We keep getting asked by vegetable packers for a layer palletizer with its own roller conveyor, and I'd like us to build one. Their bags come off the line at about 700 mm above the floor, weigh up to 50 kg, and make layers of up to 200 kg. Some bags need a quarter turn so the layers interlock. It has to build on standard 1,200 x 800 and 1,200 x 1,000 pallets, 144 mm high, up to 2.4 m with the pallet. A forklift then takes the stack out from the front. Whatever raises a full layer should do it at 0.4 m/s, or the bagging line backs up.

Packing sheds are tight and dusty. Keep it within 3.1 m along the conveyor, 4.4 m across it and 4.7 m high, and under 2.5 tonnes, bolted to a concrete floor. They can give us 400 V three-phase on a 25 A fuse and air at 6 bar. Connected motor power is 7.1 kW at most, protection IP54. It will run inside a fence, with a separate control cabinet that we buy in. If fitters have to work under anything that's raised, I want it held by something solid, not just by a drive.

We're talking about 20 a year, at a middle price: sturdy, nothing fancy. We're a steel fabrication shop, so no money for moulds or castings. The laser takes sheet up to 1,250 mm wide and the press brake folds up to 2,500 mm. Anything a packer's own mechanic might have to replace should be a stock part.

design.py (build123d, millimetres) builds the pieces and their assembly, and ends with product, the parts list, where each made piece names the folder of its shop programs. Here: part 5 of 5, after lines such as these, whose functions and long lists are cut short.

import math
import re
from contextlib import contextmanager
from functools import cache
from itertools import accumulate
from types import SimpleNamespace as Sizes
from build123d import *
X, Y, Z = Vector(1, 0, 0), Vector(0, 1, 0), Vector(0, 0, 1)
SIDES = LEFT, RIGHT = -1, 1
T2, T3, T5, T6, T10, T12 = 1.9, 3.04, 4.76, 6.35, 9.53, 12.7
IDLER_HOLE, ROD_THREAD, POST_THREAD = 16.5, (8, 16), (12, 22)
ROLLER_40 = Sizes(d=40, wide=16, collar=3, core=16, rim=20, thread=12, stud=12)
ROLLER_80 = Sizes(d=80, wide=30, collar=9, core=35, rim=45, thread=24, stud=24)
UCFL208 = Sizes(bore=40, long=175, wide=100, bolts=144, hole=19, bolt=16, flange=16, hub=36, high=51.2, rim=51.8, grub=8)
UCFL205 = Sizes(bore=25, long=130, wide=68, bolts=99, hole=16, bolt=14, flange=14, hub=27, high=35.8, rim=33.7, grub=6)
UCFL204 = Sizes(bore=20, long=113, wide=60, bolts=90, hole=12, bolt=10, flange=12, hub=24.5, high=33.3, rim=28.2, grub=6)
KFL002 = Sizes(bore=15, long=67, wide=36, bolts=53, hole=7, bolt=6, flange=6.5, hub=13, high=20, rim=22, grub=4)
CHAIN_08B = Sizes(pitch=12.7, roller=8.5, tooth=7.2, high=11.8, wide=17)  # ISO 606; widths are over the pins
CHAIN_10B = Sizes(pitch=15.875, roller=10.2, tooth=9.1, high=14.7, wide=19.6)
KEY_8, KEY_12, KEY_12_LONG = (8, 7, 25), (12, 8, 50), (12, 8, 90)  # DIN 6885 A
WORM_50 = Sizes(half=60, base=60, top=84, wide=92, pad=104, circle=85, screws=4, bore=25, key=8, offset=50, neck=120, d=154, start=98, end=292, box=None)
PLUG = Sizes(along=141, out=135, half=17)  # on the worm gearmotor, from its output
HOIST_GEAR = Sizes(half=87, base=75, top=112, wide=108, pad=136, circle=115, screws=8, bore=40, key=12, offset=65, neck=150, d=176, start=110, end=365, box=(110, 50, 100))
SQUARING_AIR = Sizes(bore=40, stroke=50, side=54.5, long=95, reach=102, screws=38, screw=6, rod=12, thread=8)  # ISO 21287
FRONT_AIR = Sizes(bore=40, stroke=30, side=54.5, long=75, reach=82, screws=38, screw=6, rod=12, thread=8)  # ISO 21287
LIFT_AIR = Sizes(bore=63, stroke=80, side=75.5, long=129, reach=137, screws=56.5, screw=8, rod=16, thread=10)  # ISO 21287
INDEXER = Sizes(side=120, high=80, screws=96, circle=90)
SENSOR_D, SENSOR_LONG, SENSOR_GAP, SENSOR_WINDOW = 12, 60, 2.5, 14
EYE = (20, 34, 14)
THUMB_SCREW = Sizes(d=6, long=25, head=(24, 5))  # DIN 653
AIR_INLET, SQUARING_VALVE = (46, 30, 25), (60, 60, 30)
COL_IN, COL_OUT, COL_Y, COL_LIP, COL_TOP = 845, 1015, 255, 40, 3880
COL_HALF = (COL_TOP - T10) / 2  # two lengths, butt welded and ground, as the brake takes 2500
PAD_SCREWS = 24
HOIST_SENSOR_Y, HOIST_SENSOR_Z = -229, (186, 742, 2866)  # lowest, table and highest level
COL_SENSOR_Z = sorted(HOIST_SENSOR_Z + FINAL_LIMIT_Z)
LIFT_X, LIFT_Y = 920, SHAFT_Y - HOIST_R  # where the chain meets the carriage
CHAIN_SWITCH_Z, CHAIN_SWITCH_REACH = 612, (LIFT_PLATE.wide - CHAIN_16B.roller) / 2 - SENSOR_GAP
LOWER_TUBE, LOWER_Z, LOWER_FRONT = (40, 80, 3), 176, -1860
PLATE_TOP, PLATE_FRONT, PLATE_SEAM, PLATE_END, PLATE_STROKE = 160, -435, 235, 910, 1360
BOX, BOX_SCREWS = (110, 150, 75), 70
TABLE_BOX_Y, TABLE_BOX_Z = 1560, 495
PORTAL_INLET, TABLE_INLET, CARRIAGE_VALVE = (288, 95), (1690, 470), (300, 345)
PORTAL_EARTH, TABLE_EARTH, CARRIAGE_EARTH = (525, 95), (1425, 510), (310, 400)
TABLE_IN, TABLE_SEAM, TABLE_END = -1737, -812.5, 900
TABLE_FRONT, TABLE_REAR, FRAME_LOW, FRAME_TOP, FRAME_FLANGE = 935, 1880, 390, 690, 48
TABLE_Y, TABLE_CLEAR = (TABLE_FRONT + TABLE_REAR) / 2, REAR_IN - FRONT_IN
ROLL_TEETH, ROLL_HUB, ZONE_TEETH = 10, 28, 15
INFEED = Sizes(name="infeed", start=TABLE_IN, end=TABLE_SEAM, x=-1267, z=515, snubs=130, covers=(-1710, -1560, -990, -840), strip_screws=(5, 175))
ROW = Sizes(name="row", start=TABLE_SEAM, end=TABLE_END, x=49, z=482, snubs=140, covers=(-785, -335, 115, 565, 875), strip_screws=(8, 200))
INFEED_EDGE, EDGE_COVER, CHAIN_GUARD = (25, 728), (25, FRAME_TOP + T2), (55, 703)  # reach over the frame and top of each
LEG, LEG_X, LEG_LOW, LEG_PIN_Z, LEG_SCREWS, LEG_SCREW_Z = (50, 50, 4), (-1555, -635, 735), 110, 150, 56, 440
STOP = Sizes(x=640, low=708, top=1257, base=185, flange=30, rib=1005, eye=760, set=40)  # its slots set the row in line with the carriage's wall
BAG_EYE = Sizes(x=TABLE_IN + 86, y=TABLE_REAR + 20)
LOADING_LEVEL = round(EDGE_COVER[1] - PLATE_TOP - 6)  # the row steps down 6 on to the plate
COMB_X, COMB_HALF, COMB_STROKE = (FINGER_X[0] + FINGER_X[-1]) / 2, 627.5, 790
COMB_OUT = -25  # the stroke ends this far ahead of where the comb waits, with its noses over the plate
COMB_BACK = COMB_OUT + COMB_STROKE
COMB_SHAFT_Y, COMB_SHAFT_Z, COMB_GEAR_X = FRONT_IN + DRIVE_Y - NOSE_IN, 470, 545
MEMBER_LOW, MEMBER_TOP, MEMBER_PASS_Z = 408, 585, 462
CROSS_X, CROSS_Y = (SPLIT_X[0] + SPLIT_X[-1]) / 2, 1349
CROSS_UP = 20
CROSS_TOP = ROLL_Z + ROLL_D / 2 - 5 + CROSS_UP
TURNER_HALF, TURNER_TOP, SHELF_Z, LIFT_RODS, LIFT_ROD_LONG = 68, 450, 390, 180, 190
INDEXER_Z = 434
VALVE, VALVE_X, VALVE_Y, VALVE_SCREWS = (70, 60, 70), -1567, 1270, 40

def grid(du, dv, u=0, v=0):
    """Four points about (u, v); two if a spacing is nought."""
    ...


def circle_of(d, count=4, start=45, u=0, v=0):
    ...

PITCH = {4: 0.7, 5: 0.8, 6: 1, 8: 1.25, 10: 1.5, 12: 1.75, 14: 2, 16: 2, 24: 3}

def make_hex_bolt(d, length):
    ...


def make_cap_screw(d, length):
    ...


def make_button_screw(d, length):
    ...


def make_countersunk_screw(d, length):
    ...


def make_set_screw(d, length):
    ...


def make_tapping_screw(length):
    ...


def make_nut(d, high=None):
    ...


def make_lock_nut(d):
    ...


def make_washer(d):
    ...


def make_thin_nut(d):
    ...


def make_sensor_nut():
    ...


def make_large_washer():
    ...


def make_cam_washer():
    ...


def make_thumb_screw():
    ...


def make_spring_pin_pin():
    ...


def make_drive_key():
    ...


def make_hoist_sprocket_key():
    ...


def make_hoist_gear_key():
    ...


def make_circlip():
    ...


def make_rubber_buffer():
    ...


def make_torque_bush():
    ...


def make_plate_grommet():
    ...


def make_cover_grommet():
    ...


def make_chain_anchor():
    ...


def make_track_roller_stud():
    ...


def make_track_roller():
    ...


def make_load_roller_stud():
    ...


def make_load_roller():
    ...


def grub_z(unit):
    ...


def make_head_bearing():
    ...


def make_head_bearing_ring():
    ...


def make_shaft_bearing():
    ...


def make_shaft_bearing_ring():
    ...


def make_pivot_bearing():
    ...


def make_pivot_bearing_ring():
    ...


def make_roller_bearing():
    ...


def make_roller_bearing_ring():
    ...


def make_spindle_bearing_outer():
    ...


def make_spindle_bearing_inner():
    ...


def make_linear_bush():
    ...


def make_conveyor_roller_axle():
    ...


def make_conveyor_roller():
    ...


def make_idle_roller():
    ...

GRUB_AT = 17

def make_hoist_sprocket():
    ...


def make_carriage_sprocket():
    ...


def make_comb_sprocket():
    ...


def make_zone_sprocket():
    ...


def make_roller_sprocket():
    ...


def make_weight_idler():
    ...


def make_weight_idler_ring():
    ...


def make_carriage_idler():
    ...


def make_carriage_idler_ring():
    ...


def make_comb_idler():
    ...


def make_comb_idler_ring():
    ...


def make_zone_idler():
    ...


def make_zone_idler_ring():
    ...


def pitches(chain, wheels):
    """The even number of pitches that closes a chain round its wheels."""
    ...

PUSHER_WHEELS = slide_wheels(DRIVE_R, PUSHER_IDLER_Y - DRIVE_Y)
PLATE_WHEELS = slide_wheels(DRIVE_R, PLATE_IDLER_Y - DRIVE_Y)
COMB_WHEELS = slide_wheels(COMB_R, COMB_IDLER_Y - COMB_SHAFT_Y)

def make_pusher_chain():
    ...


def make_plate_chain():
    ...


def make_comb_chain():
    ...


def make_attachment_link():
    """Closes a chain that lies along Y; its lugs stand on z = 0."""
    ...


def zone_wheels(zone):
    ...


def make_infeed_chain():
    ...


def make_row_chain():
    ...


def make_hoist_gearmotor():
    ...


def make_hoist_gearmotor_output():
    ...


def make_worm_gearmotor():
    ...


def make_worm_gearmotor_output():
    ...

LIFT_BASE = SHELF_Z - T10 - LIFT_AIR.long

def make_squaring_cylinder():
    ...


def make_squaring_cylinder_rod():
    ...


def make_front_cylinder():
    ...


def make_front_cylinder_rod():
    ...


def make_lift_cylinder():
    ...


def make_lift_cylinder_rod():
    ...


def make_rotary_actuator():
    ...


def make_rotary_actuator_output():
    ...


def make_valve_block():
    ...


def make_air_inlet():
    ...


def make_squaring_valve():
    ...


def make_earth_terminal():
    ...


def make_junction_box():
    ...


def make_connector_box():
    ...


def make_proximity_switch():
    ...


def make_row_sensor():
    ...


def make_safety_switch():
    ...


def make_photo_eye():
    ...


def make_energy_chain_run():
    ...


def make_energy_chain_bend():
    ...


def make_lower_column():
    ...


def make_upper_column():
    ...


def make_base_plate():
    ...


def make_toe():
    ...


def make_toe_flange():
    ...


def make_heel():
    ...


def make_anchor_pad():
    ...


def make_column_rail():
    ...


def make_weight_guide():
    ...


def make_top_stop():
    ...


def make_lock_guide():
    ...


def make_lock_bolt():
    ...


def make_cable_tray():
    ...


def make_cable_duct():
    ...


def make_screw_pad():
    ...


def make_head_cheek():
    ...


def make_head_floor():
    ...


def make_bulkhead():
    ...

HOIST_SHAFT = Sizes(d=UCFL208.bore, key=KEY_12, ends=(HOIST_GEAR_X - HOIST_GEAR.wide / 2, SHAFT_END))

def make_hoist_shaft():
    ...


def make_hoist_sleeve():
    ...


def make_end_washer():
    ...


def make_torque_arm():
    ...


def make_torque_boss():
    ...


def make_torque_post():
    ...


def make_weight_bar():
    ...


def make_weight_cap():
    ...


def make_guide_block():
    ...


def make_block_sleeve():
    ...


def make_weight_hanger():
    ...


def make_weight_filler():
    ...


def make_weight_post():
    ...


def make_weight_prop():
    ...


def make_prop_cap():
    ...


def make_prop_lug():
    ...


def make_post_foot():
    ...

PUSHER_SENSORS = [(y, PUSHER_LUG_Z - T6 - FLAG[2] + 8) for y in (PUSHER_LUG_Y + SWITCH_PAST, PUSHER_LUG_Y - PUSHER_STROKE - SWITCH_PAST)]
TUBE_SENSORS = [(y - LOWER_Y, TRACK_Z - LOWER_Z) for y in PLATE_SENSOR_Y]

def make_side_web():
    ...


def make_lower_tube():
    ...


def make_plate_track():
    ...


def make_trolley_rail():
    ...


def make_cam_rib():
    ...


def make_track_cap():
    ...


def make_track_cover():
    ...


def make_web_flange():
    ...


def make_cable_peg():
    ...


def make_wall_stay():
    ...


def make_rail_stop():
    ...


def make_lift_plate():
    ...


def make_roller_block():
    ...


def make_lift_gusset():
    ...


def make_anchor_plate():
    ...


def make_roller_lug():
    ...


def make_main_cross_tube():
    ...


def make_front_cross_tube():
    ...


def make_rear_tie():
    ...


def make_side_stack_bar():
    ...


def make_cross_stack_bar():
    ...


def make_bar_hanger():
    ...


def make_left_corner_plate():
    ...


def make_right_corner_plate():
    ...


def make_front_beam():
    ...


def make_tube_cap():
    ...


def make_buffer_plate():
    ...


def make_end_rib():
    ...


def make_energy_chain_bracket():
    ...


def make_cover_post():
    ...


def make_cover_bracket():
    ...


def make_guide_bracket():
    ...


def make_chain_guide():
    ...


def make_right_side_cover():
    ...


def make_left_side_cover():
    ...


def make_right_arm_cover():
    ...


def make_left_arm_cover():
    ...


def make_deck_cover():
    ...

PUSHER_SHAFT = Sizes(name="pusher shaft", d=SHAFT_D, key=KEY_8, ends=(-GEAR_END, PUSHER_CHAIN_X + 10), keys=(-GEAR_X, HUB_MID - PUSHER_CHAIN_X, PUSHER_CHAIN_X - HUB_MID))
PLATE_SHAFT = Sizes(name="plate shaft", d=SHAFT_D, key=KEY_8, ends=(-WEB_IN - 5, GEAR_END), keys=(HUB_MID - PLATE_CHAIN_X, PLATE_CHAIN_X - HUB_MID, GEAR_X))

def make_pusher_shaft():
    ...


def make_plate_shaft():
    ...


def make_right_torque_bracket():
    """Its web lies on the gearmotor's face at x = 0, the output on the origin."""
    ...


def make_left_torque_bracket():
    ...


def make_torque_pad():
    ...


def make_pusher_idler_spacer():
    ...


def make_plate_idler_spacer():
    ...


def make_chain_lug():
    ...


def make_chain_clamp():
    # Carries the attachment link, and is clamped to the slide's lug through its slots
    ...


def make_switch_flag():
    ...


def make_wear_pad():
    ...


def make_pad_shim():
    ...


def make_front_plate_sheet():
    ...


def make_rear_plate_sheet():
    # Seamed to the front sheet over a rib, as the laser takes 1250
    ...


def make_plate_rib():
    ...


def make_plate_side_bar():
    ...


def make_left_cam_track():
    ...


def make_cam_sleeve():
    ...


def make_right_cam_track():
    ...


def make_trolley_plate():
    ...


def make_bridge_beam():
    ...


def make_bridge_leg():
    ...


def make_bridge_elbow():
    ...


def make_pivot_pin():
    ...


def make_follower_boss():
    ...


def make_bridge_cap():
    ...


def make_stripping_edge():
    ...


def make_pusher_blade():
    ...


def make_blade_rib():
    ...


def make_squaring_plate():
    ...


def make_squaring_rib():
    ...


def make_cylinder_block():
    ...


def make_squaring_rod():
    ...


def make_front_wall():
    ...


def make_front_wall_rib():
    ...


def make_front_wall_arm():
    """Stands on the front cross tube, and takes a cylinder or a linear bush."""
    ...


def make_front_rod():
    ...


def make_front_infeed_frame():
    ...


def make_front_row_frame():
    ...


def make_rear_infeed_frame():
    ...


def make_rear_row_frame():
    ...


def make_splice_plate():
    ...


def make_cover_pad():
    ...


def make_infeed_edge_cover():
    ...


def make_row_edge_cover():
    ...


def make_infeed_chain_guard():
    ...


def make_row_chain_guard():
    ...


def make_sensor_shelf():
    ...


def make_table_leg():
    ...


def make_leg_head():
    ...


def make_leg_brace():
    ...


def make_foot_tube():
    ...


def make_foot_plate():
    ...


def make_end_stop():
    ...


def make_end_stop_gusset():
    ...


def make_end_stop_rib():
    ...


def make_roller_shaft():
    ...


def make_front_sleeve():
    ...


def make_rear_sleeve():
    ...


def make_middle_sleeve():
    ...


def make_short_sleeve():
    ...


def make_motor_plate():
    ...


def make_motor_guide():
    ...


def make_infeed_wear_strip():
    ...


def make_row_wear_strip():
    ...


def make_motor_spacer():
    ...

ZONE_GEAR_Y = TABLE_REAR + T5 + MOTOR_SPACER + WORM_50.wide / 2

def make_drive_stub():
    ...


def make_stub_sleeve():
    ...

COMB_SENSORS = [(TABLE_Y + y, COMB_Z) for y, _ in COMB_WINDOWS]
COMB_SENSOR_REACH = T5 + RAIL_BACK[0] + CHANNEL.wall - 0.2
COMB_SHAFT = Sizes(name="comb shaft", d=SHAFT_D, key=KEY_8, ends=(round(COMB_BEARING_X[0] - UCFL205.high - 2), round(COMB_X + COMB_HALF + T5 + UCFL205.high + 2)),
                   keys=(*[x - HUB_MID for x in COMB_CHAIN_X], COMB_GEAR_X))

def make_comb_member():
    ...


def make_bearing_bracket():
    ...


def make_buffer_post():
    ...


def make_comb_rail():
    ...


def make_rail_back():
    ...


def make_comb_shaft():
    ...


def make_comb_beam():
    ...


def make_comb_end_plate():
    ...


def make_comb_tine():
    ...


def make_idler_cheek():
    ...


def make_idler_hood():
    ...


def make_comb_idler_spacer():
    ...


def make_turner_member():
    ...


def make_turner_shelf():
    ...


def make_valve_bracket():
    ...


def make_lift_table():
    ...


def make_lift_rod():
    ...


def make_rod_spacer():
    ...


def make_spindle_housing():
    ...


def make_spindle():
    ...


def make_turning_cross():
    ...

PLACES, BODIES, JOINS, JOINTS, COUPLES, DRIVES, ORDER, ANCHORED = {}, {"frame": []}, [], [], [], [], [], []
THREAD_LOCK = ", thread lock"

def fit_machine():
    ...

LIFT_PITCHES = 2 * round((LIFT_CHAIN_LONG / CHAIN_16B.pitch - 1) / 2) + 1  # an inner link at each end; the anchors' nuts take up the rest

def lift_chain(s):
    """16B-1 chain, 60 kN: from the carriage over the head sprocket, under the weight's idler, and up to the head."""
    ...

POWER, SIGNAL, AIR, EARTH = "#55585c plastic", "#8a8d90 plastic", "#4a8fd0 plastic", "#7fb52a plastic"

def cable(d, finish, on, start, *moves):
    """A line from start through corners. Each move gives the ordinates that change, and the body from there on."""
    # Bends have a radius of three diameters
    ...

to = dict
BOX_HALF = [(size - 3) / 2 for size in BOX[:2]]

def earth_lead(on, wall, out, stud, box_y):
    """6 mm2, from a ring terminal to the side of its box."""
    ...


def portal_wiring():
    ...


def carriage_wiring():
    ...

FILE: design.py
def table_wiring():
    wall, low = COMB_X - COMB_HALF - T5, FRAME_LOW + 7
    gland_x, front, rear = wall - 18, TABLE_FRONT + FRAME_FLANGE + 6, TABLE_REAR - FRAME_FLANGE - 6

    def line(d, finish, lane, edge, *moves):
        """From under the box along its member to the edge of a frame's flange."""
        start = (gland_x - 13 * lane, TABLE_BOX_Y + math.copysign(40, edge - TABLE_BOX_Y), TABLE_BOX_Z - BOX_HALF[0])
        return cable(d, finish, "frame", start, to(z=low), to(y=edge), *moves)

    lines = [earth_lead("frame", wall, -1, TABLE_EARTH, TABLE_BOX_Y - BOX_HALF[1])]
    for lane, zone in ((1, INFEED), (0, ROW)):
        behind = zone.x + PLUG.out + 80
        lines.append(line(10, POWER, lane, rear, to(x=behind - math.copysign(140, behind - wall)), to(x=behind, z=zone.z - PLUG.along), to(y=ZONE_GEAR_Y),
                          to(x=zone.x + PLUG.out)))
    lines.append(line(10, POWER, 0, front, to(x=COMB_GEAR_X - 150), to(y=COMB_SHAFT_Y + PLUG.out + 80, z=COMB_SHAFT_Z - PLUG.along), to(x=COMB_GEAR_X),
                      to(y=COMB_SHAFT_Y + PLUG.out)))
    valve_z, valve_back = TURNER_TOP + T5 + 14, VALVE_X - VALVE[0] / 2
    lines.append(cable(8, AIR, "frame", (wall - 8, TABLE_INLET[0], TABLE_INLET[1] - AIR_INLET[0] / 2), to(z=low), to(y=front), to(x=valve_back - 75), to(z=valve_z),
                       to(y=VALVE_Y + 15), to(x=valve_back)))
    lines.append(line(7, SIGNAL, 1, front + 9, to(x=valve_back - 60), to(z=valve_z), to(y=VALVE_Y), to(x=valve_back)))
    for k, (d, finish) in enumerate(((6, AIR), (4, SIGNAL), (6, AIR)), -1):
        port = Vector(VALVE_X + 9 * k, VALVE_Y + VALVE[1] / 2, valve_z)
        lines.append(cable(d, finish, "frame", port - 16 * X, to(y=CROSS_Y), to(z=LIFT_BASE + 72 + 28 * k), to(x=CROSS_X - LIFT_AIR.side / 2)))
        lines.append(cable(d, finish, "frame", port + 16 * X, to(y=CROSS_Y - 9 * k), to(z=INDEXER_Z + 110),
                           to(x=CROSS_X - INDEXER.side, z=INDEXER_Z + 60, on="cross lift"), to(x=CROSS_X - INDEXER.side / 2)))
    plug = wall + COMB_SENSOR_REACH - SENSOR_LONG
    for k, (y, z) in zip(SIDES, COMB_SENSORS):
        lines.append(cable(4, SIGNAL, "frame", (plug, y, z), to(x=plug - 22), to(y=TABLE_BOX_Y + 30 * k), to(z=TABLE_BOX_Z + BOX_HALF[0])))
    lines.append(cable(4, SIGNAL, "end stop", (STOP.x + SENSOR_LONG, TABLE_Y, STOP.eye), to(x=STOP.x + 100), to(z=STOP.low + T3 + 4), to(x=TABLE_END + 3, on="frame"),
                       to(z=MEMBER_PASS_Z), to(x=gland_x), to(y=TABLE_BOX_Y - BOX_HALF[1])))
    lines.append(line(4, SIGNAL, 2, rear - 9, to(x=LEG_X[0] - LEG[0]), to(x=BAG_EYE.x, z=FRAME_LOW - 5), to(y=BAG_EYE.y + 35),
                      to(z=CHAIN_GUARD[1] + T5 + EYE[2] / 2), to(y=BAG_EYE.y + EYE[0] / 2)))
    return lines


# ---------------------------------------------------------------- materials, finishes and bought units

LIGHT, DARK, BLUE = "#dcdcdc paint", "#8e8e8e paint", "#3c4cd8 paint"
S235, S355, C45, STAINLESS = "mild steel S235", "structural steel S355", "steel C45", "stainless steel 304"
MADE = {  # all other made pieces are S235 in the light powder coat
    (S235, DARK): ["Weight bar", "Weight cap", "Weight hanger", "Weight filler", "Weight post", "Post foot", "Left side cover", "Right side cover", "Left arm cover", "Right arm cover", "Left corner plate",
                   "Right corner plate", "Squaring plate", "Squaring rib", "Front wall", "Front wall rib", "Bridge cap", "Bridge beam",
                   "Bridge leg", "Bridge elbow", "Follower boss", "Pusher blade", "Blade rib", "Side stack bar", "Cross stack bar", "Lower tube"],
    (S235, "zinc steel"): ["Torque pad", "Chain clamp", "Pusher idler spacer", "Plate idler spacer", "Comb idler spacer", "Stub sleeve", "Cam sleeve", "Block sleeve",
                           "Pad shim", "Switch flag", "Rod spacer", "Hoist sleeve", "End washer", "Lock bolt"],
    (S235, "bright steel"): ["Pivot pin", "Roller shaft"],
    (S235, "#c3d69a paint"): ["Turning cross"],
    (C45, "bright steel"): ["Drive stub", "Spindle"],
    (S355, LIGHT): ["Comb tine", "Comb rail"],
    ("hardened shaft steel", "bright steel"): ["Squaring rod", "Front rod", "Lift rod"],
    (STAINLESS, "stainless steel"): ["Front plate sheet", "Rear plate sheet", "Plate rib", "Plate side bar", "Chain lug", "Stripping edge"],
    ("aluminium 6061-T6", "aluminium"): ["Spindle housing", "Cylinder block"],
    ("aluminium 6061-T6", "#4a4a4a paint"): ["Motor spacer"],
    ("HDPE", "#d8cf4a plastic"): ["Guide block"],
    ("acetal (POM)", "#d8cf4a plastic"): ["Left cam track", "Right cam track", "Wear pad", "Infeed wear strip", "Row wear strip"],
    ("HDPE", "#4f9a55 plastic"): ["Chain guide"],
    ("PVC", "#77777a plastic"): ["Front sleeve", "Rear sleeve", "Middle sleeve", "Short sleeve"],
}
STANDARDS = {"Hex bolt": "ISO4017", "Cap screw": "ISO4762", "Button screw": "ISO7380", "Countersunk screw": "ISO10642", "Set screw": "ISO4026", "Nut": "ISO4032",
             "Lock nut": "ISO7040", "Thin nut": "ISO4035", "Washer": "ISO7089", "Tapping screw": "TAPPING"}


def thread(d, start, end, male=False, pitch=None):
    return {"male": male, "d": d, "pitch": pitch or PITCH[d], "from": list(start), "to": list(end)}


def tapped(d, points, z, depth):
    return [thread(d, (*p, z), (*p, z + depth)) for p in points]


def bought_pieces():
    pieces = {}

    def unit(sold_as, *parts):
        for name, material, finish, grams, *threads in parts:
            pieces[name] = {"bought": sold_as, "material": material, "finish": finish, "grams": grams, **({"threads": threads} if threads else {})}

    for name, g, grams, sold_as in (
        ("Hoist gearmotor", HOIST_GEAR, (37800, 2200),
         "helical-bevel geared motor 3.9 kW at 87 Hz, 400 V delta 8.3 A, 2540 rpm, 63:1, 850 N m, hollow shaft 40 H7, brake 40 N m, encoder 1024, IP55"),
        ("Carriage gearmotor", WORM_50, (14500, 900), "worm geared motor size 50, 0.75 kW 400 V 1.9 A, 1400 rpm, 15:1, 61 N m, hollow shaft 25 H7, brake 10 N m, encoder 1024, IP55"),
        ("Comb gearmotor", WORM_50, (13000, 900), "worm geared motor size 50, 0.55 kW 400 V 1.5 A, 1400 rpm, 15:1, 45 N m, hollow shaft 25 H7, brake 5 N m, encoder 1024, IP55"),
        ("Roller gearmotor", WORM_50, (11500, 900), "worm geared motor size 50, 0.55 kW 400 V 1.5 A, 1400 rpm, 10:1, 31 N m, hollow shaft 25 H7, IP55"),
    ):
        faces = [t for k in (-1, 1) for t in tapped(8, circle_of(g.circle, g.screws), k * g.wide / 2, -k * 16)]
        unit(sold_as, (name, "aluminium", BLUE, grams[0], *faces), (f"{name} output", "steel", BLUE, grams[1]))
    for name, u, grams, sold_as in (
        ("Head bearing", UCFL208, (1250, 280), "two-bolt flange ball bearing, cast iron, bore 40, bolts 144 apart, 29 kN"),
        ("Shaft bearing", UCFL205, (520, 90), "two-bolt flange ball bearing, cast iron, bore 25, bolts 99 apart, 14 kN"),
        ("Pivot bearing", UCFL204, (390, 70), "two-bolt flange ball bearing, cast iron, bore 20, bolts 90 apart, 12 kN"),
        ("Roller bearing", KFL002, (70, 25), "miniature two-bolt flange ball bearing, bore 15, bolts 53 apart, 5 kN"),
    ):
        grub = thread(u.grub, (-u.rim / 2, 0, grub_z(u)), (-u.bore / 2, 0, grub_z(u)))
        unit(sold_as, (name, "cast iron", "#3a3a3a paint", grams[0]), (f"{name} ring", "bearing steel 100Cr6", "blackened steel", grams[1], grub))
    for name, bore, hub, grub, grams, sold_as in (
        ("Hoist sprocket", 40, 80, 8, 6500, "sprocket 16B-1, 30 teeth, bore 40, keyway 12, teeth hardened"),
        ("Carriage sprocket", 25, 56, 6, 780, "sprocket 10B-1, 19 teeth, bore 25, keyway 8"),
        ("Comb sprocket", 25, 56, 6, 600, "sprocket 10B-1, 15 teeth, bore 25, keyway 8"),
        ("Zone sprocket", 25, 45, 6, 320, "sprocket 08B-1, 15 teeth, hub 45 x 30, bore 25 H7 with keyway"),
        ("Roller sprocket", 15, ROLL_HUB, 6, 135, "sprocket 08B-1, 10 teeth, bore 15, set screw"),
    ):
        unit(sold_as, (name, C45, "blackened steel", grams, thread(grub, (-hub / 2, 0, GRUB_AT), (-bore / 2, 0, GRUB_AT))))
    for name, grams, size in (("Weight idler", 800, "16B-1, 12 teeth"), ("Carriage idler", 480, "10B-1, 19 teeth"), ("Comb idler", 300, "10B-1, 15 teeth"),
                              ("Zone idler", 160, "08B-1, 15 teeth")):
        unit(f"idler sprocket with ball bearing, {size}, bore 16", (name, C45, "blackened steel", grams), (f"{name} ring", "bearing steel 100Cr6", "bright steel", 60))
    for name, wheels in (("Pusher chain", PUSHER_WHEELS), ("Plate chain", PLATE_WHEELS), ("Comb chain", COMB_WHEELS)):
        count = pitches(CHAIN_10B, wheels)
        unit(f"roller chain 10B-1, {count} pitches", (name, "steel", "steel", 15 * count))
    for zone in (INFEED, ROW):
        count = pitches(CHAIN_08B, zone_wheels(zone))
        unit(f"roller chain 08B-1, {count} pitches", (f"{zone.name.title()} chain", "steel", "steel", 9 * count))
    unit("connecting link 10B-1 with K2 attachments on both sides, ISO 606, 22 kN", ("Attachment link", "steel", "steel", 28))
    for name, shaft in (("Hoist shaft", HOIST_SHAFT), ("Pusher shaft", PUSHER_SHAFT), ("Plate shaft", PLATE_SHAFT), ("Comb shaft", COMB_SHAFT)):
        long, end = shaft.ends[1] - shaft.ends[0], tapped(POST_THREAD[0], [(0, 0)], 0, POST_THREAD[1]) if shaft is HOIST_SHAFT else []
        unit(f"keyed shafting C45, ground {shaft.d} h7, keyway {shaft.key[0]} DIN 6885, cut to {long:g}" + ", centre thread DIN 332 M12" * bool(end),
             (name, C45, "bright steel", round(long * shaft.d ** 2 * 0.0058), *end))
    for name, size, material, finish, grams, sold_as in (
        ("Track roller", ROLLER_40, "steel", "bright steel", (50, 120), "stud track roller 40 x 16, sealed ball bearing, M12"),
        ("Cam roller", ROLLER_40, "steel", "bright steel", (50, 120), "cam follower 40 x 16, sealed needle bearing, M12"),
        ("Load roller", ROLLER_80, "steel", "blackened steel", (460, 950), "stud track roller 80 x 30, sealed roller bearing, M24, 45 kN"),
    ):
        unit(sold_as, (f"{name} stud", "steel", "bright steel", grams[0], thread(size.thread, (0, 0, 0), (0, 0, -size.stud), True)), (name, material, finish, grams[1]))
    for name, c, grams in (("Squaring cylinder", SQUARING_AIR, (480, 130)), ("Front cylinder", FRONT_AIR, (410, 110)), ("Lift cylinder", LIFT_AIR, (1200, 280))):
        ends = tapped(c.screw, grid(c.screws, c.screws), 0, 16) + tapped(c.screw, grid(c.screws, c.screws), c.long, -16)
        unit(f"compact air cylinder {c.bore} x {c.stroke}, 6 bar, with two reed position sensors", (name, "aluminium", "aluminium", grams[0], *ends),
             (f"{name} rod", "stainless steel", "stainless steel", grams[1], *tapped(c.thread, [(0, 0)], c.reach, -16)))
    unit("pneumatic rotary indexing actuator, 4 x 90 degrees, 50 N m at 6 bar, with position sensors",
         ("Rotary actuator", "aluminium", "aluminium", 3600, *tapped(8, grid(INDEXER.screws, INDEXER.screws), 0, 16),
          *tapped(8, circle_of(INDEXER.circle), INDEXER.high, -16)),
         ("Rotary actuator output", "steel", "bright steel", 800))
    axle_ends = [t for k in (-1, 1) for t in tapped(8, [(0, 0)], k * TABLE_CLEAR / 2, -k * 18)]
    for name, grams, head in (("Conveyor roller", 1850, "sprocket head 08B-1 10 teeth"), ("Idle roller", 1730, "plain")):
        unit(f"conveyor roller 50 x 1.5, galvanised, ball bearings, 12 mm axle tapped M8, {head}", (f"{name} axle", "steel", "zinc steel", 900, *axle_ends),
             (name, "steel", "#77777a paint", grams))
    unit("BEARING 6205", ("Spindle bearing outer", "bearing steel 100Cr6", "bright steel", 85), ("Spindle bearing inner", "bearing steel 100Cr6", "bright steel", 45))
    unit("flanged linear ball bush LMH20L, 20 x 32 x 80", ("Linear bush", "steel", "bright steel", 250))
    for name, size in (("Drive key", KEY_8), ("Hoist sprocket key", KEY_12), ("Hoist gear key", KEY_12_LONG)):
        unit("parallel key DIN6885 A {} x {} x {}, steel C45".format(*size), (name, C45, "bright steel", round(math.prod(size) * 0.0074)))
    unit("shaft circlip DIN 471 25 x 1.2, groove 23.9 x 1.3", ("Circlip", "spring steel", "blackened steel", 2))
    pieces["Circlip"]["flexible"] = True
    unit("large washer ISO7093 M12, 37 x 3, zinc steel", ("Large washer", "steel", "zinc steel", 22))
    unit("large washer ISO7093 M5, 15 x 1.2, zinc steel", ("Cam washer", "steel", "zinc steel", 1.5))
    unit("slotted spring pin ISO 8752 5 x 24, heavy duty, 17.54 kN", ("Spring pin", "spring steel", "oiled spring steel", 2.193))
    unit("knurled thumb screw DIN 653 M6 x 25", ("Thumb screw", "steel", "zinc steel", 22, thread(THUMB_SCREW.d, (0, 0, 0), (0, 0, -THUMB_SCREW.long), True)))
    unit("bare ring terminal M6 for a 6 mm2 earth wire", ("Earth terminal", "copper, tinned", "tin", 2))
    unit(f"chain anchor bolt M16 for 16B-1, supplied in pairs on a lift chain 16B-1 of {LIFT_PITCHES} pitches, 60 kN",
         ("Chain anchor", "steel", "blackened steel", 230, thread(16, (0, 0, 0), (0, 0, -80), True)))
    unit("rubber stop buffer 40 x 20, stud M8", ("Rubber buffer", "rubber", "black rubber", 55, thread(8, (0, 0, 0), (0, 0, -9), True)))
    unit("torque arm bush 25 x 50 x 55/60, rubber bonded between steel sleeves, 10 kN radial", ("Torque bush", "steel", "blackened steel", 330))
    unit("cable grommet EPDM for a 32 hole in 5 plate", ("Plate grommet", "rubber EPDM", "black rubber", 3))
    unit("cable grommet EPDM for a 32 hole in 2 sheet", ("Cover grommet", "rubber EPDM", "black rubber", 2))
    barrel = thread(SENSOR_D, (0, 0, 0), (0, 0, SENSOR_LONG), True, 1)
    unit("inductive proximity switch M12x1, range 4, 24 V 10 mA, PNP, M12 plug", ("Proximity switch", "brass", "nickel", 25, barrel))
    unit("fail-safe inductive switch M12x1, range 4, 24 V 30 mA, two safety outputs, PL d, M12 plug", ("Safety switch", "brass", "nickel", 30, barrel))
    unit("diffuse light sensor M12x1, 24 V 20 mA, PNP, M12 plug", ("Row sensor", "brass", "nickel", 25, barrel))
    pieces["Sensor nut"] = {"bought": "ISO4035 M12x1"}
    unit("through-beam photo eye, 24 V 20 mA, M8 plug", ("Layer eye", "PBT", "#4f9a55 plastic", 20))
    unit("diffuse photo eye, 24 V 20 mA, M8 plug", ("Bag eye", "PBT", "#dcdcdc plastic", 20))
    unit("valve block, three 5/2 solenoid valves 24 V 1 W, G1/8", ("Valve block", "aluminium", "#77775a paint", 650, *tapped(6, grid(VALVE_SCREWS, 0), 0, 12)))
    studs = tapped(6, grid(0, BOX_SCREWS), 0, 12)
    feet = tapped(6, grid(PAD_SCREWS, 0), 0, 12)
    unit("5/2 solenoid valve 24 V 1 W on a base with twin outlets, G1/8", ("Squaring valve", "aluminium", "#77775a paint", 260, *feet))
    unit("air inlet block G1/4 with push-in fittings for 8 mm hose", ("Air inlet", "aluminium", "aluminium", 90, *feet))
    unit("junction box IP65 with cable glands and terminals 500 V 16 A", ("Junction box", "aluminium", "#b5b293 paint", 1100, *studs))
    unit("supply connector box IP65 with keyed heavy-duty sockets 500 V 16 A, cable glands and terminals", ("Connector box", "aluminium", LIGHT, 1300, *studs))
    unit("energy chain 35 x 60, radius 120, fixed end", ("Energy chain run", "PA6", "black plastic", 1900))
    unit("energy chain 35 x 60, radius 120, moving end", ("Energy chain bend", "PA6", "black plastic", 450))
    return pieces


def all_pieces():
    bought, pieces = bought_pieces(), {}
    stock = {name: pair for pair, names in MADE.items() for name in names}
    for name in PLACES:
        kind, _, size = name.removesuffix(THREAD_LOCK).rpartition(" ")
        material, finish = stock.get(name, (S235, LIGHT))
        if kind in STANDARDS:
            pieces[name] = {"bought": f"{STANDARDS[kind]} {size}", "finish": "zinc steel"}
        else:
            pieces[name] = bought.get(name) or {"folder": name.lower().replace(" ", "_"), "material": material, "finish": finish}
    lip = COL_IN - COL_OUT
    for name, x, wall, points in (  # the sensors' fine threads
        ("Lower column", lip, T5, [(-HOIST_SENSOR_Y, z - T10) for z in COL_SENSOR_Z if z < COL_HALF]),
        ("Upper column", lip, T5, [(-HOIST_SENSOR_Y, z - T10 - COL_HALF) for z in COL_SENSOR_Z if z > COL_HALF]),
        ("Side web", -T5 / 2, T5, PUSHER_SENSORS),
        ("Lower tube", -LOWER_TUBE[0] / 2, LOWER_TUBE[2], TUBE_SENSORS),
        ("Comb member", -T5 / 2, T5, COMB_SENSORS),
        ("End stop", 0, T3, [(0, STOP.eye)]),
    ):
        pieces[name]["threads"] = [thread(SENSOR_D, (x, *p), (x + wall, *p), pitch=1) for p in points]
    pieces["Lift gusset"]["threads"] = [thread(SENSOR_D, (LIFT_X, -T10 / 2, CHAIN_SWITCH_Z), (LIFT_X, T10 / 2, CHAIN_SWITCH_Z), pitch=1)]
    return pieces


if __name__ == "__main__":
    fit_machine()

    def copies(name, piece):
        return [place * piece for place in PLACES[name]]

    assembly = Compound(children=[
        *copies("Base plate", make_base_plate()),  # Base plate
        *copies("Lower column", make_lower_column()),  # Lower column
        *copies("Upper column", make_upper_column()),  # Upper column
        *copies("Column rail", make_column_rail()),  # Column rail
        *copies("Weight guide", make_weight_guide()),  # Weight guide
        *copies("Top stop", make_top_stop()),  # Top stop
        *copies("Lock guide", make_lock_guide()),  # Lock guide
        *copies("Toe", make_toe()),  # Toe
        *copies("Anchor pad", make_anchor_pad()),  # Anchor pad
        *copies("Toe flange", make_toe_flange()),  # Toe flange
        *copies("Heel", make_heel()),  # Heel
        *copies("Cable tray", make_cable_tray()),  # Cable tray
        *copies("Screw pad", make_screw_pad()),  # Screw pad
        *copies("Plate grommet", make_plate_grommet()),  # Plate grommet
        *copies("Safety switch", make_safety_switch()),  # Safety switch
        *copies("Sensor nut", make_sensor_nut()),  # Sensor nut
        *copies("Proximity switch", make_proximity_switch()),  # Proximity switch
        *copies("Rubber buffer", make_rubber_buffer()),  # Rubber buffer
        *copies("Lock bolt", make_lock_bolt()),  # Lock bolt
        *copies("Thumb screw", make_thumb_screw()),  # Thumb screw
        *copies("Main cross tube", make_main_cross_tube()),  # Main cross tube
        *copies("Lower tube", make_lower_tube()),  # Lower tube
        *copies("Tube cap", make_tube_cap()),  # Tube cap
        *copies("Side web", make_side_web()),  # Side web
        *copies("Energy chain bracket", make_energy_chain_bracket()),  # Energy chain bracket
        *copies("Plate track", make_plate_track()),  # Plate track
        *copies("Trolley rail", make_trolley_rail()),  # Trolley rail
        *copies("Cam rib", make_cam_rib()),  # Cam rib
        *copies("Track cap", make_track_cap()),  # Track cap
        *copies("Track cover", make_track_cover()),  # Track cover
        *copies("Web flange", make_web_flange()),  # Web flange
        *copies("Wall stay", make_wall_stay()),  # Wall stay
        *copies("Cable peg", make_cable_peg()),  # Cable peg
        *copies("Rail stop", make_rail_stop()),  # Rail stop
        *copies("Lift gusset", make_lift_gusset()),  # Lift gusset
        *copies("Anchor plate", make_anchor_plate()),  # Anchor plate
        *copies("Lift plate", make_lift_plate()),  # Lift plate
        *copies("Bar hanger", make_bar_hanger()),  # Bar hanger
        *copies("Side stack bar", make_side_stack_bar()),  # Side stack bar
        *copies("Cover post", make_cover_post()),  # Cover post
        *copies("Cover bracket", make_cover_bracket()),  # Cover bracket
        *copies("Guide bracket", make_guide_bracket()),  # Guide bracket
        *copies("Left corner plate", make_left_corner_plate()),  # Left corner plate
        *copies("End rib", make_end_rib()),  # End rib
        *copies("Right corner plate", make_right_corner_plate()),  # Right corner plate
        *copies("Front cross tube", make_front_cross_tube()),  # Front cross tube
        *copies("Front wall arm", make_front_wall_arm()),  # Front wall arm
        *copies("Cross stack bar", make_cross_stack_bar()),  # Cross stack bar
        *copies("Rear tie", make_rear_tie()),  # Rear tie
        *copies("Front beam", make_front_beam()),  # Front beam
        *copies("Roller block", make_roller_block()),  # Roller block
        *copies("Roller lug", make_roller_lug()),  # Roller lug
        *copies("Track roller stud", make_track_roller_stud()),  # Track roller stud
        *copies("Track roller", make_track_roller()),  # Track roller
        *copies("Load roller stud", make_load_roller_stud()),  # Load roller stud
        *copies("Load roller", make_load_roller()),  # Load roller
        *copies("Chain anchor", make_chain_anchor()),  # Chain anchor
        *copies("Layer eye", make_photo_eye()),  # Layer eye
        *copies("Linear bush", make_linear_bush()),  # Linear bush
        *copies("Front cylinder", make_front_cylinder()),  # Front cylinder
        *copies("Front cylinder rod", make_front_cylinder_rod()),  # Front cylinder rod
        *copies("Front rod", make_front_rod()),  # Front rod
        *copies("Front wall", make_front_wall()),  # Front wall
        *copies("Front wall rib", make_front_wall_rib()),  # Front wall rib
        *copies("Junction box", make_junction_box()),  # Junction box
        *copies("Squaring valve", make_squaring_valve()),  # Squaring valve

        *copies("Earth terminal", make_earth_terminal()),  # Earth terminal
        *copies("Shaft bearing", make_shaft_bearing()),  # Shaft bearing
        *copies("Shaft bearing ring", make_shaft_bearing_ring()),  # Shaft bearing ring
        *copies("Carriage sprocket", make_carriage_sprocket()),  # Carriage sprocket
        *copies("Plate shaft", make_plate_shaft()),  # Plate shaft
        *copies("Drive key", make_drive_key()),  # Drive key
        *copies("Chain guide", make_chain_guide()),  # Chain guide
        *copies("Plate rib", make_plate_rib()),  # Plate rib
        *copies("Plate side bar", make_plate_side_bar()),  # Plate side bar
        *copies("Front plate sheet", make_front_plate_sheet()),  # Front plate sheet
        *copies("Rear plate sheet", make_rear_plate_sheet()),  # Rear plate sheet
        *copies("Chain lug", make_chain_lug()),  # Chain lug
        *copies("Spring pin", make_spring_pin_pin()),  # Spring pin
        *copies("Pad shim", make_pad_shim()),  # Pad shim
        *copies("Wear pad", make_wear_pad()),  # Wear pad
        *copies("Buffer plate", make_buffer_plate()),  # Buffer plate
        *copies("Chain clamp", make_chain_clamp()),  # Chain clamp
        *copies("Attachment link", make_attachment_link()),  # Attachment link
        *copies("Plate idler spacer", make_plate_idler_spacer()),  # Plate idler spacer
        *copies("Carriage idler ring", make_carriage_idler_ring()),  # Carriage idler ring
        *copies("Carriage idler", make_carriage_idler()),  # Carriage idler
        *copies("Plate chain", make_plate_chain()),  # Plate chain
        *copies("Pusher shaft", make_pusher_shaft()),  # Pusher shaft
        *copies("Left cam track", make_left_cam_track()),  # Left cam track
        *copies("Cam sleeve", make_cam_sleeve()),  # Cam sleeve
        *copies("Cam washer", make_cam_washer()),  # Cam washer
        *copies("Right cam track", make_right_cam_track()),  # Right cam track
        *copies("Bridge beam", make_bridge_beam()),  # Bridge beam
        *copies("Pusher blade", make_pusher_blade()),  # Pusher blade
        *copies("Blade rib", make_blade_rib()),  # Blade rib
        *copies("Bridge leg", make_bridge_leg()),  # Bridge leg
        *copies("Bridge elbow", make_bridge_elbow()),  # Bridge elbow
        *copies("Pivot pin", make_pivot_pin()),  # Pivot pin
        *copies("Follower boss", make_follower_boss()),  # Follower boss
        *copies("Bridge cap", make_bridge_cap()),  # Bridge cap
        *copies("Stripping edge", make_stripping_edge()),  # Stripping edge
        *copies("Cam roller stud", make_track_roller_stud()),  # Cam roller stud
        *copies("Cam roller", make_track_roller()),  # Cam roller
        *copies("Trolley plate", make_trolley_plate()),  # Trolley plate
        *copies("Pivot bearing", make_pivot_bearing()),  # Pivot bearing
        *copies("Pivot bearing ring", make_pivot_bearing_ring()),  # Pivot bearing ring
        *copies("Pusher idler spacer", make_pusher_idler_spacer()),  # Pusher idler spacer
        *copies("Pusher chain", make_pusher_chain()),  # Pusher chain
        *copies("Switch flag", make_switch_flag()),  # Switch flag
        *copies("Cylinder block", make_cylinder_block()),  # Cylinder block
        *copies("Squaring cylinder", make_squaring_cylinder()),  # Squaring cylinder
        *copies("Squaring cylinder rod", make_squaring_cylinder_rod()),  # Squaring cylinder rod
        *copies("Squaring rod", make_squaring_rod()),  # Squaring rod
        *copies("Squaring plate", make_squaring_plate()),  # Squaring plate
        *copies("Squaring rib", make_squaring_rib()),  # Squaring rib
        *copies("Carriage gearmotor", make_worm_gearmotor()),  # Carriage gearmotor
        *copies("Carriage gearmotor output", make_worm_gearmotor_output()),  # Carriage gearmotor output
        *copies("Left torque bracket", make_left_torque_bracket()),  # Left torque bracket
        *copies("Torque pad", make_torque_pad()),  # Torque pad
        *copies("Right torque bracket", make_right_torque_bracket()),  # Right torque bracket
        *copies("Left side cover", make_left_side_cover()),  # Left side cover
        *copies("Left arm cover", make_left_arm_cover()),  # Left arm cover
        *copies("Deck cover", make_deck_cover()),  # Deck cover
        *copies("Right side cover", make_right_side_cover()),  # Right side cover
        *copies("Right arm cover", make_right_arm_cover()),  # Right arm cover
        *copies("Cover grommet", make_cover_grommet()),  # Cover grommet
        *copies("Weight bar", make_weight_bar()),  # Weight bar
        *copies("Weight hanger", make_weight_hanger()),  # Weight hanger
        *copies("Weight filler", make_weight_filler()),  # Weight filler
        *copies("Weight cap", make_weight_cap()),  # Weight cap
        *copies("Guide block", make_guide_block()),  # Guide block
        *copies("Block sleeve", make_block_sleeve()),  # Block sleeve
        *copies("Weight idler ring", make_weight_idler_ring()),  # Weight idler ring
        *copies("Weight idler", make_weight_idler()),  # Weight idler
        *copies("Post foot", make_post_foot()),  # Post foot
        *copies("Weight post", make_weight_post()),  # Weight post
        *copies("Prop lug", make_prop_lug()),  # Prop lug
        *copies("Weight prop", make_weight_prop()),  # Weight prop
        *copies("Prop cap", make_prop_cap()),  # Prop cap
        *copies("Head floor", make_head_floor()),  # Head floor
        *copies("Bulkhead", make_bulkhead()),  # Bulkhead
        *copies("Torque post", make_torque_post()),  # Torque post
        *copies("Head cheek", make_head_cheek()),  # Head cheek
        *copies("Hoist shaft", make_hoist_shaft()),  # Hoist shaft
        *copies("Head bearing", make_head_bearing()),  # Head bearing
        *copies("Head bearing ring", make_head_bearing_ring()),  # Head bearing ring
        *copies("Hoist sprocket key", make_hoist_sprocket_key()),  # Hoist sprocket key
        *copies("Hoist sprocket", make_hoist_sprocket()),  # Hoist sprocket
        *copies("Hoist sleeve", make_hoist_sleeve()),  # Hoist sleeve
        *copies("Hoist gear key", make_hoist_gear_key()),  # Hoist gear key
        *copies("Hoist gearmotor", make_hoist_gearmotor()),  # Hoist gearmotor
        *copies("Hoist gearmotor output", make_hoist_gearmotor_output()),  # Hoist gearmotor output
        *copies("Torque arm", make_torque_arm()),  # Torque arm
        *copies("Torque boss", make_torque_boss()),  # Torque boss
        *copies("Torque bush", make_torque_bush()),  # Torque bush
        *copies("Large washer", make_large_washer()),  # Large washer
        *copies("End washer", make_end_washer()),  # End washer
        *copies("Energy chain bend", make_energy_chain_bend()),  # Energy chain bend
        *copies("Cable duct", make_cable_duct()),  # Cable duct
        *copies("Energy chain run", make_energy_chain_run()),  # Energy chain run
        *copies("Connector box", make_connector_box()),  # Connector box
        *copies("Air inlet", make_air_inlet()),  # Air inlet
        *copies("Front infeed frame", make_front_infeed_frame()),  # Front infeed frame
        *copies("Turner member", make_turner_member()),  # Turner member
        *copies("Turner shelf", make_turner_shelf()),  # Turner shelf
        *copies("Valve bracket", make_valve_bracket()),  # Valve bracket
        *copies("Rear infeed frame", make_rear_infeed_frame()),  # Rear infeed frame
        *copies("Cover pad", make_cover_pad()),  # Cover pad
        *copies("Motor guide", make_motor_guide()),  # Motor guide
        *copies("Front row frame", make_front_row_frame()),  # Front row frame
        *copies("Comb member", make_comb_member()),  # Comb member
        *copies("Rear row frame", make_rear_row_frame()),  # Rear row frame
        *copies("Idler cheek", make_idler_cheek()),  # Idler cheek
        *copies("Idler hood", make_idler_hood()),  # Idler hood
        *copies("Bearing bracket", make_bearing_bracket()),  # Bearing bracket
        *copies("Buffer post", make_buffer_post()),  # Buffer post
        *copies("Splice plate", make_splice_plate()),  # Splice plate
        *copies("Lift cylinder", make_lift_cylinder()),  # Lift cylinder
        *copies("Lift cylinder rod", make_lift_cylinder_rod()),  # Lift cylinder rod
        *copies("Rod spacer", make_rod_spacer()),  # Rod spacer
        *copies("Lift table", make_lift_table()),  # Lift table
        *copies("Lift rod", make_lift_rod()),  # Lift rod
        *copies("Rotary actuator", make_rotary_actuator()),  # Rotary actuator
        *copies("Rotary actuator output", make_rotary_actuator_output()),  # Rotary actuator output
        *copies("Spindle housing", make_spindle_housing()),  # Spindle housing
        *copies("Spindle bearing outer", make_spindle_bearing_outer()),  # Spindle bearing outer
        *copies("Spindle bearing inner", make_spindle_bearing_inner()),  # Spindle bearing inner
        *copies("Spindle", make_spindle()),  # Spindle
        *copies("Circlip", make_circlip()),  # Circlip
        *copies("Valve block", make_valve_block()),  # Valve block
        *copies("Comb gearmotor", make_worm_gearmotor()),  # Comb gearmotor
        *copies("Comb gearmotor output", make_worm_gearmotor_output()),  # Comb gearmotor output
        *copies("Comb sprocket", make_comb_sprocket()),  # Comb sprocket
        *copies("Comb shaft", make_comb_shaft()),  # Comb shaft
        *copies("Comb idler ring", make_comb_idler_ring()),  # Comb idler ring
        *copies("Comb idler", make_comb_idler()),  # Comb idler
        *copies("Comb idler spacer", make_comb_idler_spacer()),  # Comb idler spacer
        *copies("Comb beam", make_comb_beam()),  # Comb beam
        *copies("Comb tine", make_comb_tine()),  # Comb tine
        *copies("Comb end plate", make_comb_end_plate()),  # Comb end plate
        *copies("Comb rail", make_comb_rail()),  # Comb rail
        *copies("Rail back", make_rail_back()),  # Rail back
        *copies("Comb chain", make_comb_chain()),  # Comb chain
        *copies("Leg brace", make_leg_brace()),  # Leg brace
        *copies("Table leg", make_table_leg()),  # Table leg
        *copies("Leg head", make_leg_head()),  # Leg head
        *copies("Foot plate", make_foot_plate()),  # Foot plate
        *copies("Foot tube", make_foot_tube()),  # Foot tube
        *copies("Zone idler ring", make_zone_idler_ring()),  # Zone idler ring
        *copies("Zone idler", make_zone_idler()),  # Zone idler
        *copies("Infeed wear strip", make_infeed_wear_strip()),  # Infeed wear strip
        *copies("Roller shaft", make_roller_shaft()),  # Roller shaft
        *copies("Front sleeve", make_front_sleeve()),  # Front sleeve
        *copies("Middle sleeve", make_middle_sleeve()),  # Middle sleeve
        *copies("Rear sleeve", make_rear_sleeve()),  # Rear sleeve
        *copies("Roller sprocket", make_roller_sprocket()),  # Roller sprocket
        *copies("Roller bearing", make_roller_bearing()),  # Roller bearing
        *copies("Roller bearing ring", make_roller_bearing_ring()),  # Roller bearing ring
        *copies("Short sleeve", make_short_sleeve()),  # Short sleeve
        *copies("Conveyor roller axle", make_conveyor_roller_axle()),  # Conveyor roller axle
        *copies("Conveyor roller", make_conveyor_roller()),  # Conveyor roller
        *copies("Idle roller axle", make_conveyor_roller_axle()),  # Idle roller axle
        *copies("Idle roller", make_idle_roller()),  # Idle roller
        *copies("Roller gearmotor", make_worm_gearmotor()),  # Roller gearmotor
        *copies("Roller gearmotor output", make_worm_gearmotor_output()),  # Roller gearmotor output
        *copies("Motor spacer", make_motor_spacer()),  # Motor spacer
        *copies("Motor plate", make_motor_plate()),  # Motor plate
        *copies("Drive stub", make_drive_stub()),  # Drive stub
        *copies("Stub sleeve", make_stub_sleeve()),  # Stub sleeve
        *copies("Zone sprocket", make_zone_sprocket()),  # Zone sprocket
        *copies("Infeed chain", make_infeed_chain()),  # Infeed chain
        *copies("Infeed edge cover", make_infeed_edge_cover()),  # Infeed edge cover
        *copies("Row wear strip", make_row_wear_strip()),  # Row wear strip
        *copies("Row chain", make_row_chain()),  # Row chain
        *copies("Row edge cover", make_row_edge_cover()),  # Row edge cover
        *copies("Infeed chain guard", make_infeed_chain_guard()),  # Infeed chain guard
        *copies("Sensor shelf", make_sensor_shelf()),  # Sensor shelf
        *copies("Bag eye", make_photo_eye()),  # Bag eye
        *copies("Row chain guard", make_row_chain_guard()),  # Row chain guard
        *copies("End stop", make_end_stop()),  # End stop
        *copies("End stop rib", make_end_stop_rib()),  # End stop rib
        *copies("End stop gusset", make_end_stop_gusset()),  # End stop gusset
        *copies("Row sensor", make_row_sensor()),  # Row sensor
        *copies("Turning cross", make_turning_cross()),  # Turning cross
        *copies("Cap screw M6x80, thread lock", make_cap_screw(6, 80)),  # Cap screw M6x80, thread lock
        *copies("Washer M12", make_washer(12)),  # Washer M12
        *copies("Hex bolt M12x160, thread lock", make_hex_bolt(12, 160)),  # Hex bolt M12x160, thread lock
        *copies("Nut M16", make_nut(16)),  # Nut M16
        *copies("Lock nut M16", make_lock_nut(16)),  # Lock nut M16
        *copies("Cap screw M6x20, thread lock", make_cap_screw(6, 20)),  # Cap screw M6x20, thread lock
        *copies("Cap screw M5x14, thread lock", make_cap_screw(5, 14)),  # Cap screw M5x14, thread lock
        *copies("Hex bolt M6x20, thread lock", make_hex_bolt(6, 20)),  # Hex bolt M6x20, thread lock
        *copies("Button screw M8x35, thread lock", make_button_screw(8, 35)),  # Button screw M8x35, thread lock
        *copies("Hex bolt M6x16, thread lock", make_hex_bolt(6, 16)),  # Hex bolt M6x16, thread lock
        *copies("Button screw M6x20", make_button_screw(6, 20)),  # Button screw M6x20
        *copies("Lock nut M6", make_lock_nut(6)),  # Lock nut M6
        *copies("Hex bolt M14x40", make_hex_bolt(14, 40)),  # Hex bolt M14x40
        *copies("Lock nut M14", make_lock_nut(14)),  # Lock nut M14
        *copies("Set screw M6x10, thread lock", make_set_screw(6, 10)),  # Set screw M6x10, thread lock
        *copies("Set screw M6x6, thread lock", make_set_screw(6, 6)),  # Set screw M6x6, thread lock
        *copies("Tapping screw 4.2x16", make_tapping_screw(16)),  # Tapping screw 4.2x16
        *copies("Tapping screw 4.2x22", make_tapping_screw(22)),  # Tapping screw 4.2x22
        *copies("Hex bolt M8x20, thread lock", make_hex_bolt(8, 20)),  # Hex bolt M8x20, thread lock
        *copies("Cap screw M5x8, thread lock", make_cap_screw(5, 8)),  # Cap screw M5x8, thread lock
        *copies("Washer M6", make_washer(6)),  # Washer M6
        *copies("Cap screw M6x16, thread lock", make_cap_screw(6, 16)),  # Cap screw M6x16, thread lock
        *copies("Hex bolt M16x110", make_hex_bolt(16, 110)),  # Hex bolt M16x110
        *copies("Washer M16", make_washer(16)),  # Washer M16
        *copies("Cap screw M5x20, thread lock", make_cap_screw(5, 20)),  # Cap screw M5x20, thread lock
        *copies("Button screw M8x20", make_button_screw(8, 20)),  # Button screw M8x20
        *copies("Lock nut M8", make_lock_nut(8)),  # Lock nut M8
        *copies("Hex bolt M10x50", make_hex_bolt(10, 50)),  # Hex bolt M10x50
        *copies("Lock nut M10", make_lock_nut(10)),  # Lock nut M10
        *copies("Hex bolt M16x70", make_hex_bolt(16, 70)),  # Hex bolt M16x70
        *copies("Cap screw M6x40, thread lock", make_cap_screw(6, 40)),  # Cap screw M6x40, thread lock
        *copies("Hex bolt M6x65, thread lock", make_hex_bolt(6, 65)),  # Hex bolt M6x65, thread lock
        *copies("Button screw M8x25, thread lock", make_button_screw(8, 25)),  # Button screw M8x25, thread lock
        *copies("Hex bolt M8x30", make_hex_bolt(8, 30)),  # Hex bolt M8x30
        *copies("Button screw M6x12, thread lock", make_button_screw(6, 12)),  # Button screw M6x12, thread lock
        *copies("Cap screw M6x25, thread lock", make_cap_screw(6, 25)),  # Cap screw M6x25, thread lock
        *copies("Cap screw M8x20, thread lock", make_cap_screw(8, 20)),  # Cap screw M8x20, thread lock
        *copies("Hex bolt M16x150", make_hex_bolt(16, 150)),  # Hex bolt M16x150
        *copies("Hex bolt M10x20, thread lock", make_hex_bolt(10, 20)),  # Hex bolt M10x20, thread lock
        *copies("Set screw M8x20, thread lock", make_set_screw(8, 20)),  # Set screw M8x20, thread lock
        *copies("Hex bolt M16x50", make_hex_bolt(16, 50)),  # Hex bolt M16x50
        *copies("Set screw M8x8, thread lock", make_set_screw(8, 8)),  # Set screw M8x8, thread lock
        *copies("Hex bolt M8x25, thread lock", make_hex_bolt(8, 25)),  # Hex bolt M8x25, thread lock
        *copies("Hex bolt M12x20, thread lock", make_hex_bolt(12, 20)),  # Hex bolt M12x20, thread lock
        *copies("Hex bolt M12x25, thread lock", make_hex_bolt(12, 25)),  # Hex bolt M12x25, thread lock
        *copies("Hex bolt M12x35", make_hex_bolt(12, 35)),  # Hex bolt M12x35
        *copies("Lock nut M12", make_lock_nut(12)),  # Lock nut M12
        *copies("Cap screw M6x20", make_cap_screw(6, 20)),  # Cap screw M6x20
        *copies("Cap screw M6x14, thread lock", make_cap_screw(6, 14)),  # Cap screw M6x14, thread lock
        *copies("Button screw M6x20, thread lock", make_button_screw(6, 20)),  # Button screw M6x20, thread lock
        *copies("Washer M8", make_washer(8)),  # Washer M8
        *copies("Button screw M8x25", make_button_screw(8, 25)),  # Button screw M8x25
        *copies("Countersunk screw M10x35, thread lock", make_countersunk_screw(10, 35)),  # Countersunk screw M10x35, thread lock
        *copies("Cap screw M8x25, thread lock", make_cap_screw(8, 25)),  # Cap screw M8x25, thread lock
        *copies("Hex bolt M8x35", make_hex_bolt(8, 35)),  # Hex bolt M8x35
        *copies("Hex bolt M16x120", make_hex_bolt(16, 120)),  # Hex bolt M16x120
        *copies("Hex bolt M8x16, thread lock", make_hex_bolt(8, 16)),  # Hex bolt M8x16, thread lock
        *copies("Hex bolt M10x65", make_hex_bolt(10, 65)),  # Hex bolt M10x65
        *copies("Hex bolt M8x25", make_hex_bolt(8, 25)),  # Hex bolt M8x25
        *copies("Thin nut M12", make_thin_nut(12)),  # Thin nut M12
        *copies("Set screw M4x4, thread lock", make_set_screw(4, 4)),  # Set screw M4x4, thread lock
        *copies("Button screw M8x20, thread lock", make_button_screw(8, 20)),  # Button screw M8x20, thread lock
        *copies("Hex bolt M8x55, thread lock", make_hex_bolt(8, 55)),  # Hex bolt M8x55, thread lock
        *copies("Cap screw M6x30", make_cap_screw(6, 30)),  # Cap screw M6x30
        *copies("Button screw M8x12, thread lock", make_button_screw(8, 12)),  # Button screw M8x12, thread lock
        *copies("Button screw M8x16, thread lock", make_button_screw(8, 16)),  # Button screw M8x16, thread lock
        *copies("Countersunk screw M6x20, thread lock", make_countersunk_screw(6, 20)),  # Countersunk screw M6x20, thread lock
    ])

    product = {
        "name": "Layer palletizer with roller conveyor",
        "yearly": 20,
        "pieces": all_pieces(),
        "bodies": BODIES,
        "joins": JOINS,
        "joints": JOINTS,
        "couples": COUPLES,
        "followers": [{"joint": "bridge swing", "between": ["Cam roller-1", "Left cam track-1"], "pushed": True}],
        "drives": DRIVES,
        "tools": [{"on": "Front plate sheet-1", "at": [0, 100, PLATE_TOP], "payload_kg": 200},
                  {"on": "Turning cross-1", "at": [CROSS_X, CROSS_Y, CROSS_TOP], "payload_kg": 50}],
        "carries": [{"on": ["Front plate sheet-1", "Rear plate sheet-1"], "newtons": 1960}, {"on": ["Turning cross-1"], "newtons": 490}],
        # Rails, all from the control cabinet; they enter at the keyed sockets of the two connector boxes and at the two air inlets.
        #   400 V 3~, fused 25 A behind a lockable isolator: six inverters, each with its breaker, behind the safety contactor; 16.6 A rated, 24 A at peak.
        #   Earth: a core to each motor, and a lead from each box to a stud of its own on portal, carriage and table.
        #   24 V, fused 10 A: four brakes (4.2 A, on relay outputs), encoders, sensors and valves (1.2 A).
        #   Air, 6 bar, from the cabinet's dump valve: 8 mm hose from the table's inlet to the valve block, and from the portal's to the squaring valve.
        #   The stop buttons, the fence's door switch, the hoist's two final limits and its two slack-chain switches act on a two-channel safety relay:
        #   it opens the contactor, drops the brakes and dumps the air. A key switch lets the hoist creep off a final limit or take up its chains.
        #   Carriage, weights, pusher and comb crush what is in their way, so the machine runs only inside its fence. Fence and cabinet are left out
        # Portal box, up the duct: hoist motor 8.3 A (inverter 1, 4 kW, 14 A, with a braking resistor) and its brake by 7G1.5; its encoder by a screened 7 mm cable.
        #   Inside the left column: three level switches to PLC inputs and two final limits to the safety relay, each by a 4 mm lead.
        #   Through the energy chain: power 12G1 (11 mm) and screened signals (10 mm) to the junction box, air (8 mm) to the squaring valve.
        # Junction box: pusher and plate motors 1.9 A (inverters 2 and 3, 4 A), each with brake and encoder in a 10 mm hybrid cable;
        #   the squaring valve, with two hoses to each side cylinder and two to the front pair; by 4 mm leads, two slack-chain switches to the safety relay,
        #   four limit switches to the inverters' limit inputs, and three reed leads and three light barriers (layer, bag too high, top of stack) to PLC inputs.
        # Table box: comb motor 1.5 A with brake and encoder (inverter 4, 4 A); infeed and row motors 1.5 A (inverters 5 and 6, 4 A);
        #   valve block (7 mm multicore), and from it hoses and sensor leads to lift cylinder and rotary actuator;
        #   by 4 mm leads, two limit switches to the comb inverter's limit inputs, and row sensor and bag eye to PLC inputs.
        "cables": [lift_chain(s) for s in SIDES] + portal_wiring() + carriage_wiring() + table_wiring(),
        "order": ORDER,
        "stands": False,
        "mounted": ANCHORED,
        "spec": {"grams": 2150000, "volts": 400, "watts": 7100, "ip": 54},
        "show": [
            {"move": {"infeed rollers": 500, "comb": COMB_BACK, "hoist": LOADING_LEVEL, "cross lift": -CROSS_UP}, "seconds": 1.2},
            {"move": {"cross lift": LIFT_AIR.stroke - CROSS_UP}, "seconds": 0.3},
            {"move": {"cross turn": 90}, "seconds": 0.6},
            {"move": {"cross lift": -CROSS_UP, "infeed rollers": 850, "row rollers": 350}, "seconds": 0.5},
            {"move": {"comb": COMB_OUT}, "seconds": 0.9},
            {"move": {"comb": 0}, "seconds": 0.2},
            {"move": {"hoist": 1800}, "seconds": 1.2},
            {"move": {"plate": PLATE_STROKE}, "seconds": 0.8},
            {"move": {"pusher": 505}, "seconds": 0.8},
            {"move": {"left squaring": SQUARING_AIR.stroke, "right squaring": SQUARING_AIR.stroke, "front squaring": FRONT_AIR.stroke}, "seconds": 0.3},
            {"move": {"plate": 0}, "seconds": 1},
            {"move": {"left squaring": 0, "right squaring": 0, "front squaring": 0, "pusher": 300}, "seconds": 0.3},
            {"move": {"pusher": 0, "hoist": LOADING_LEVEL}, "seconds": 1.2},
        ],
    }
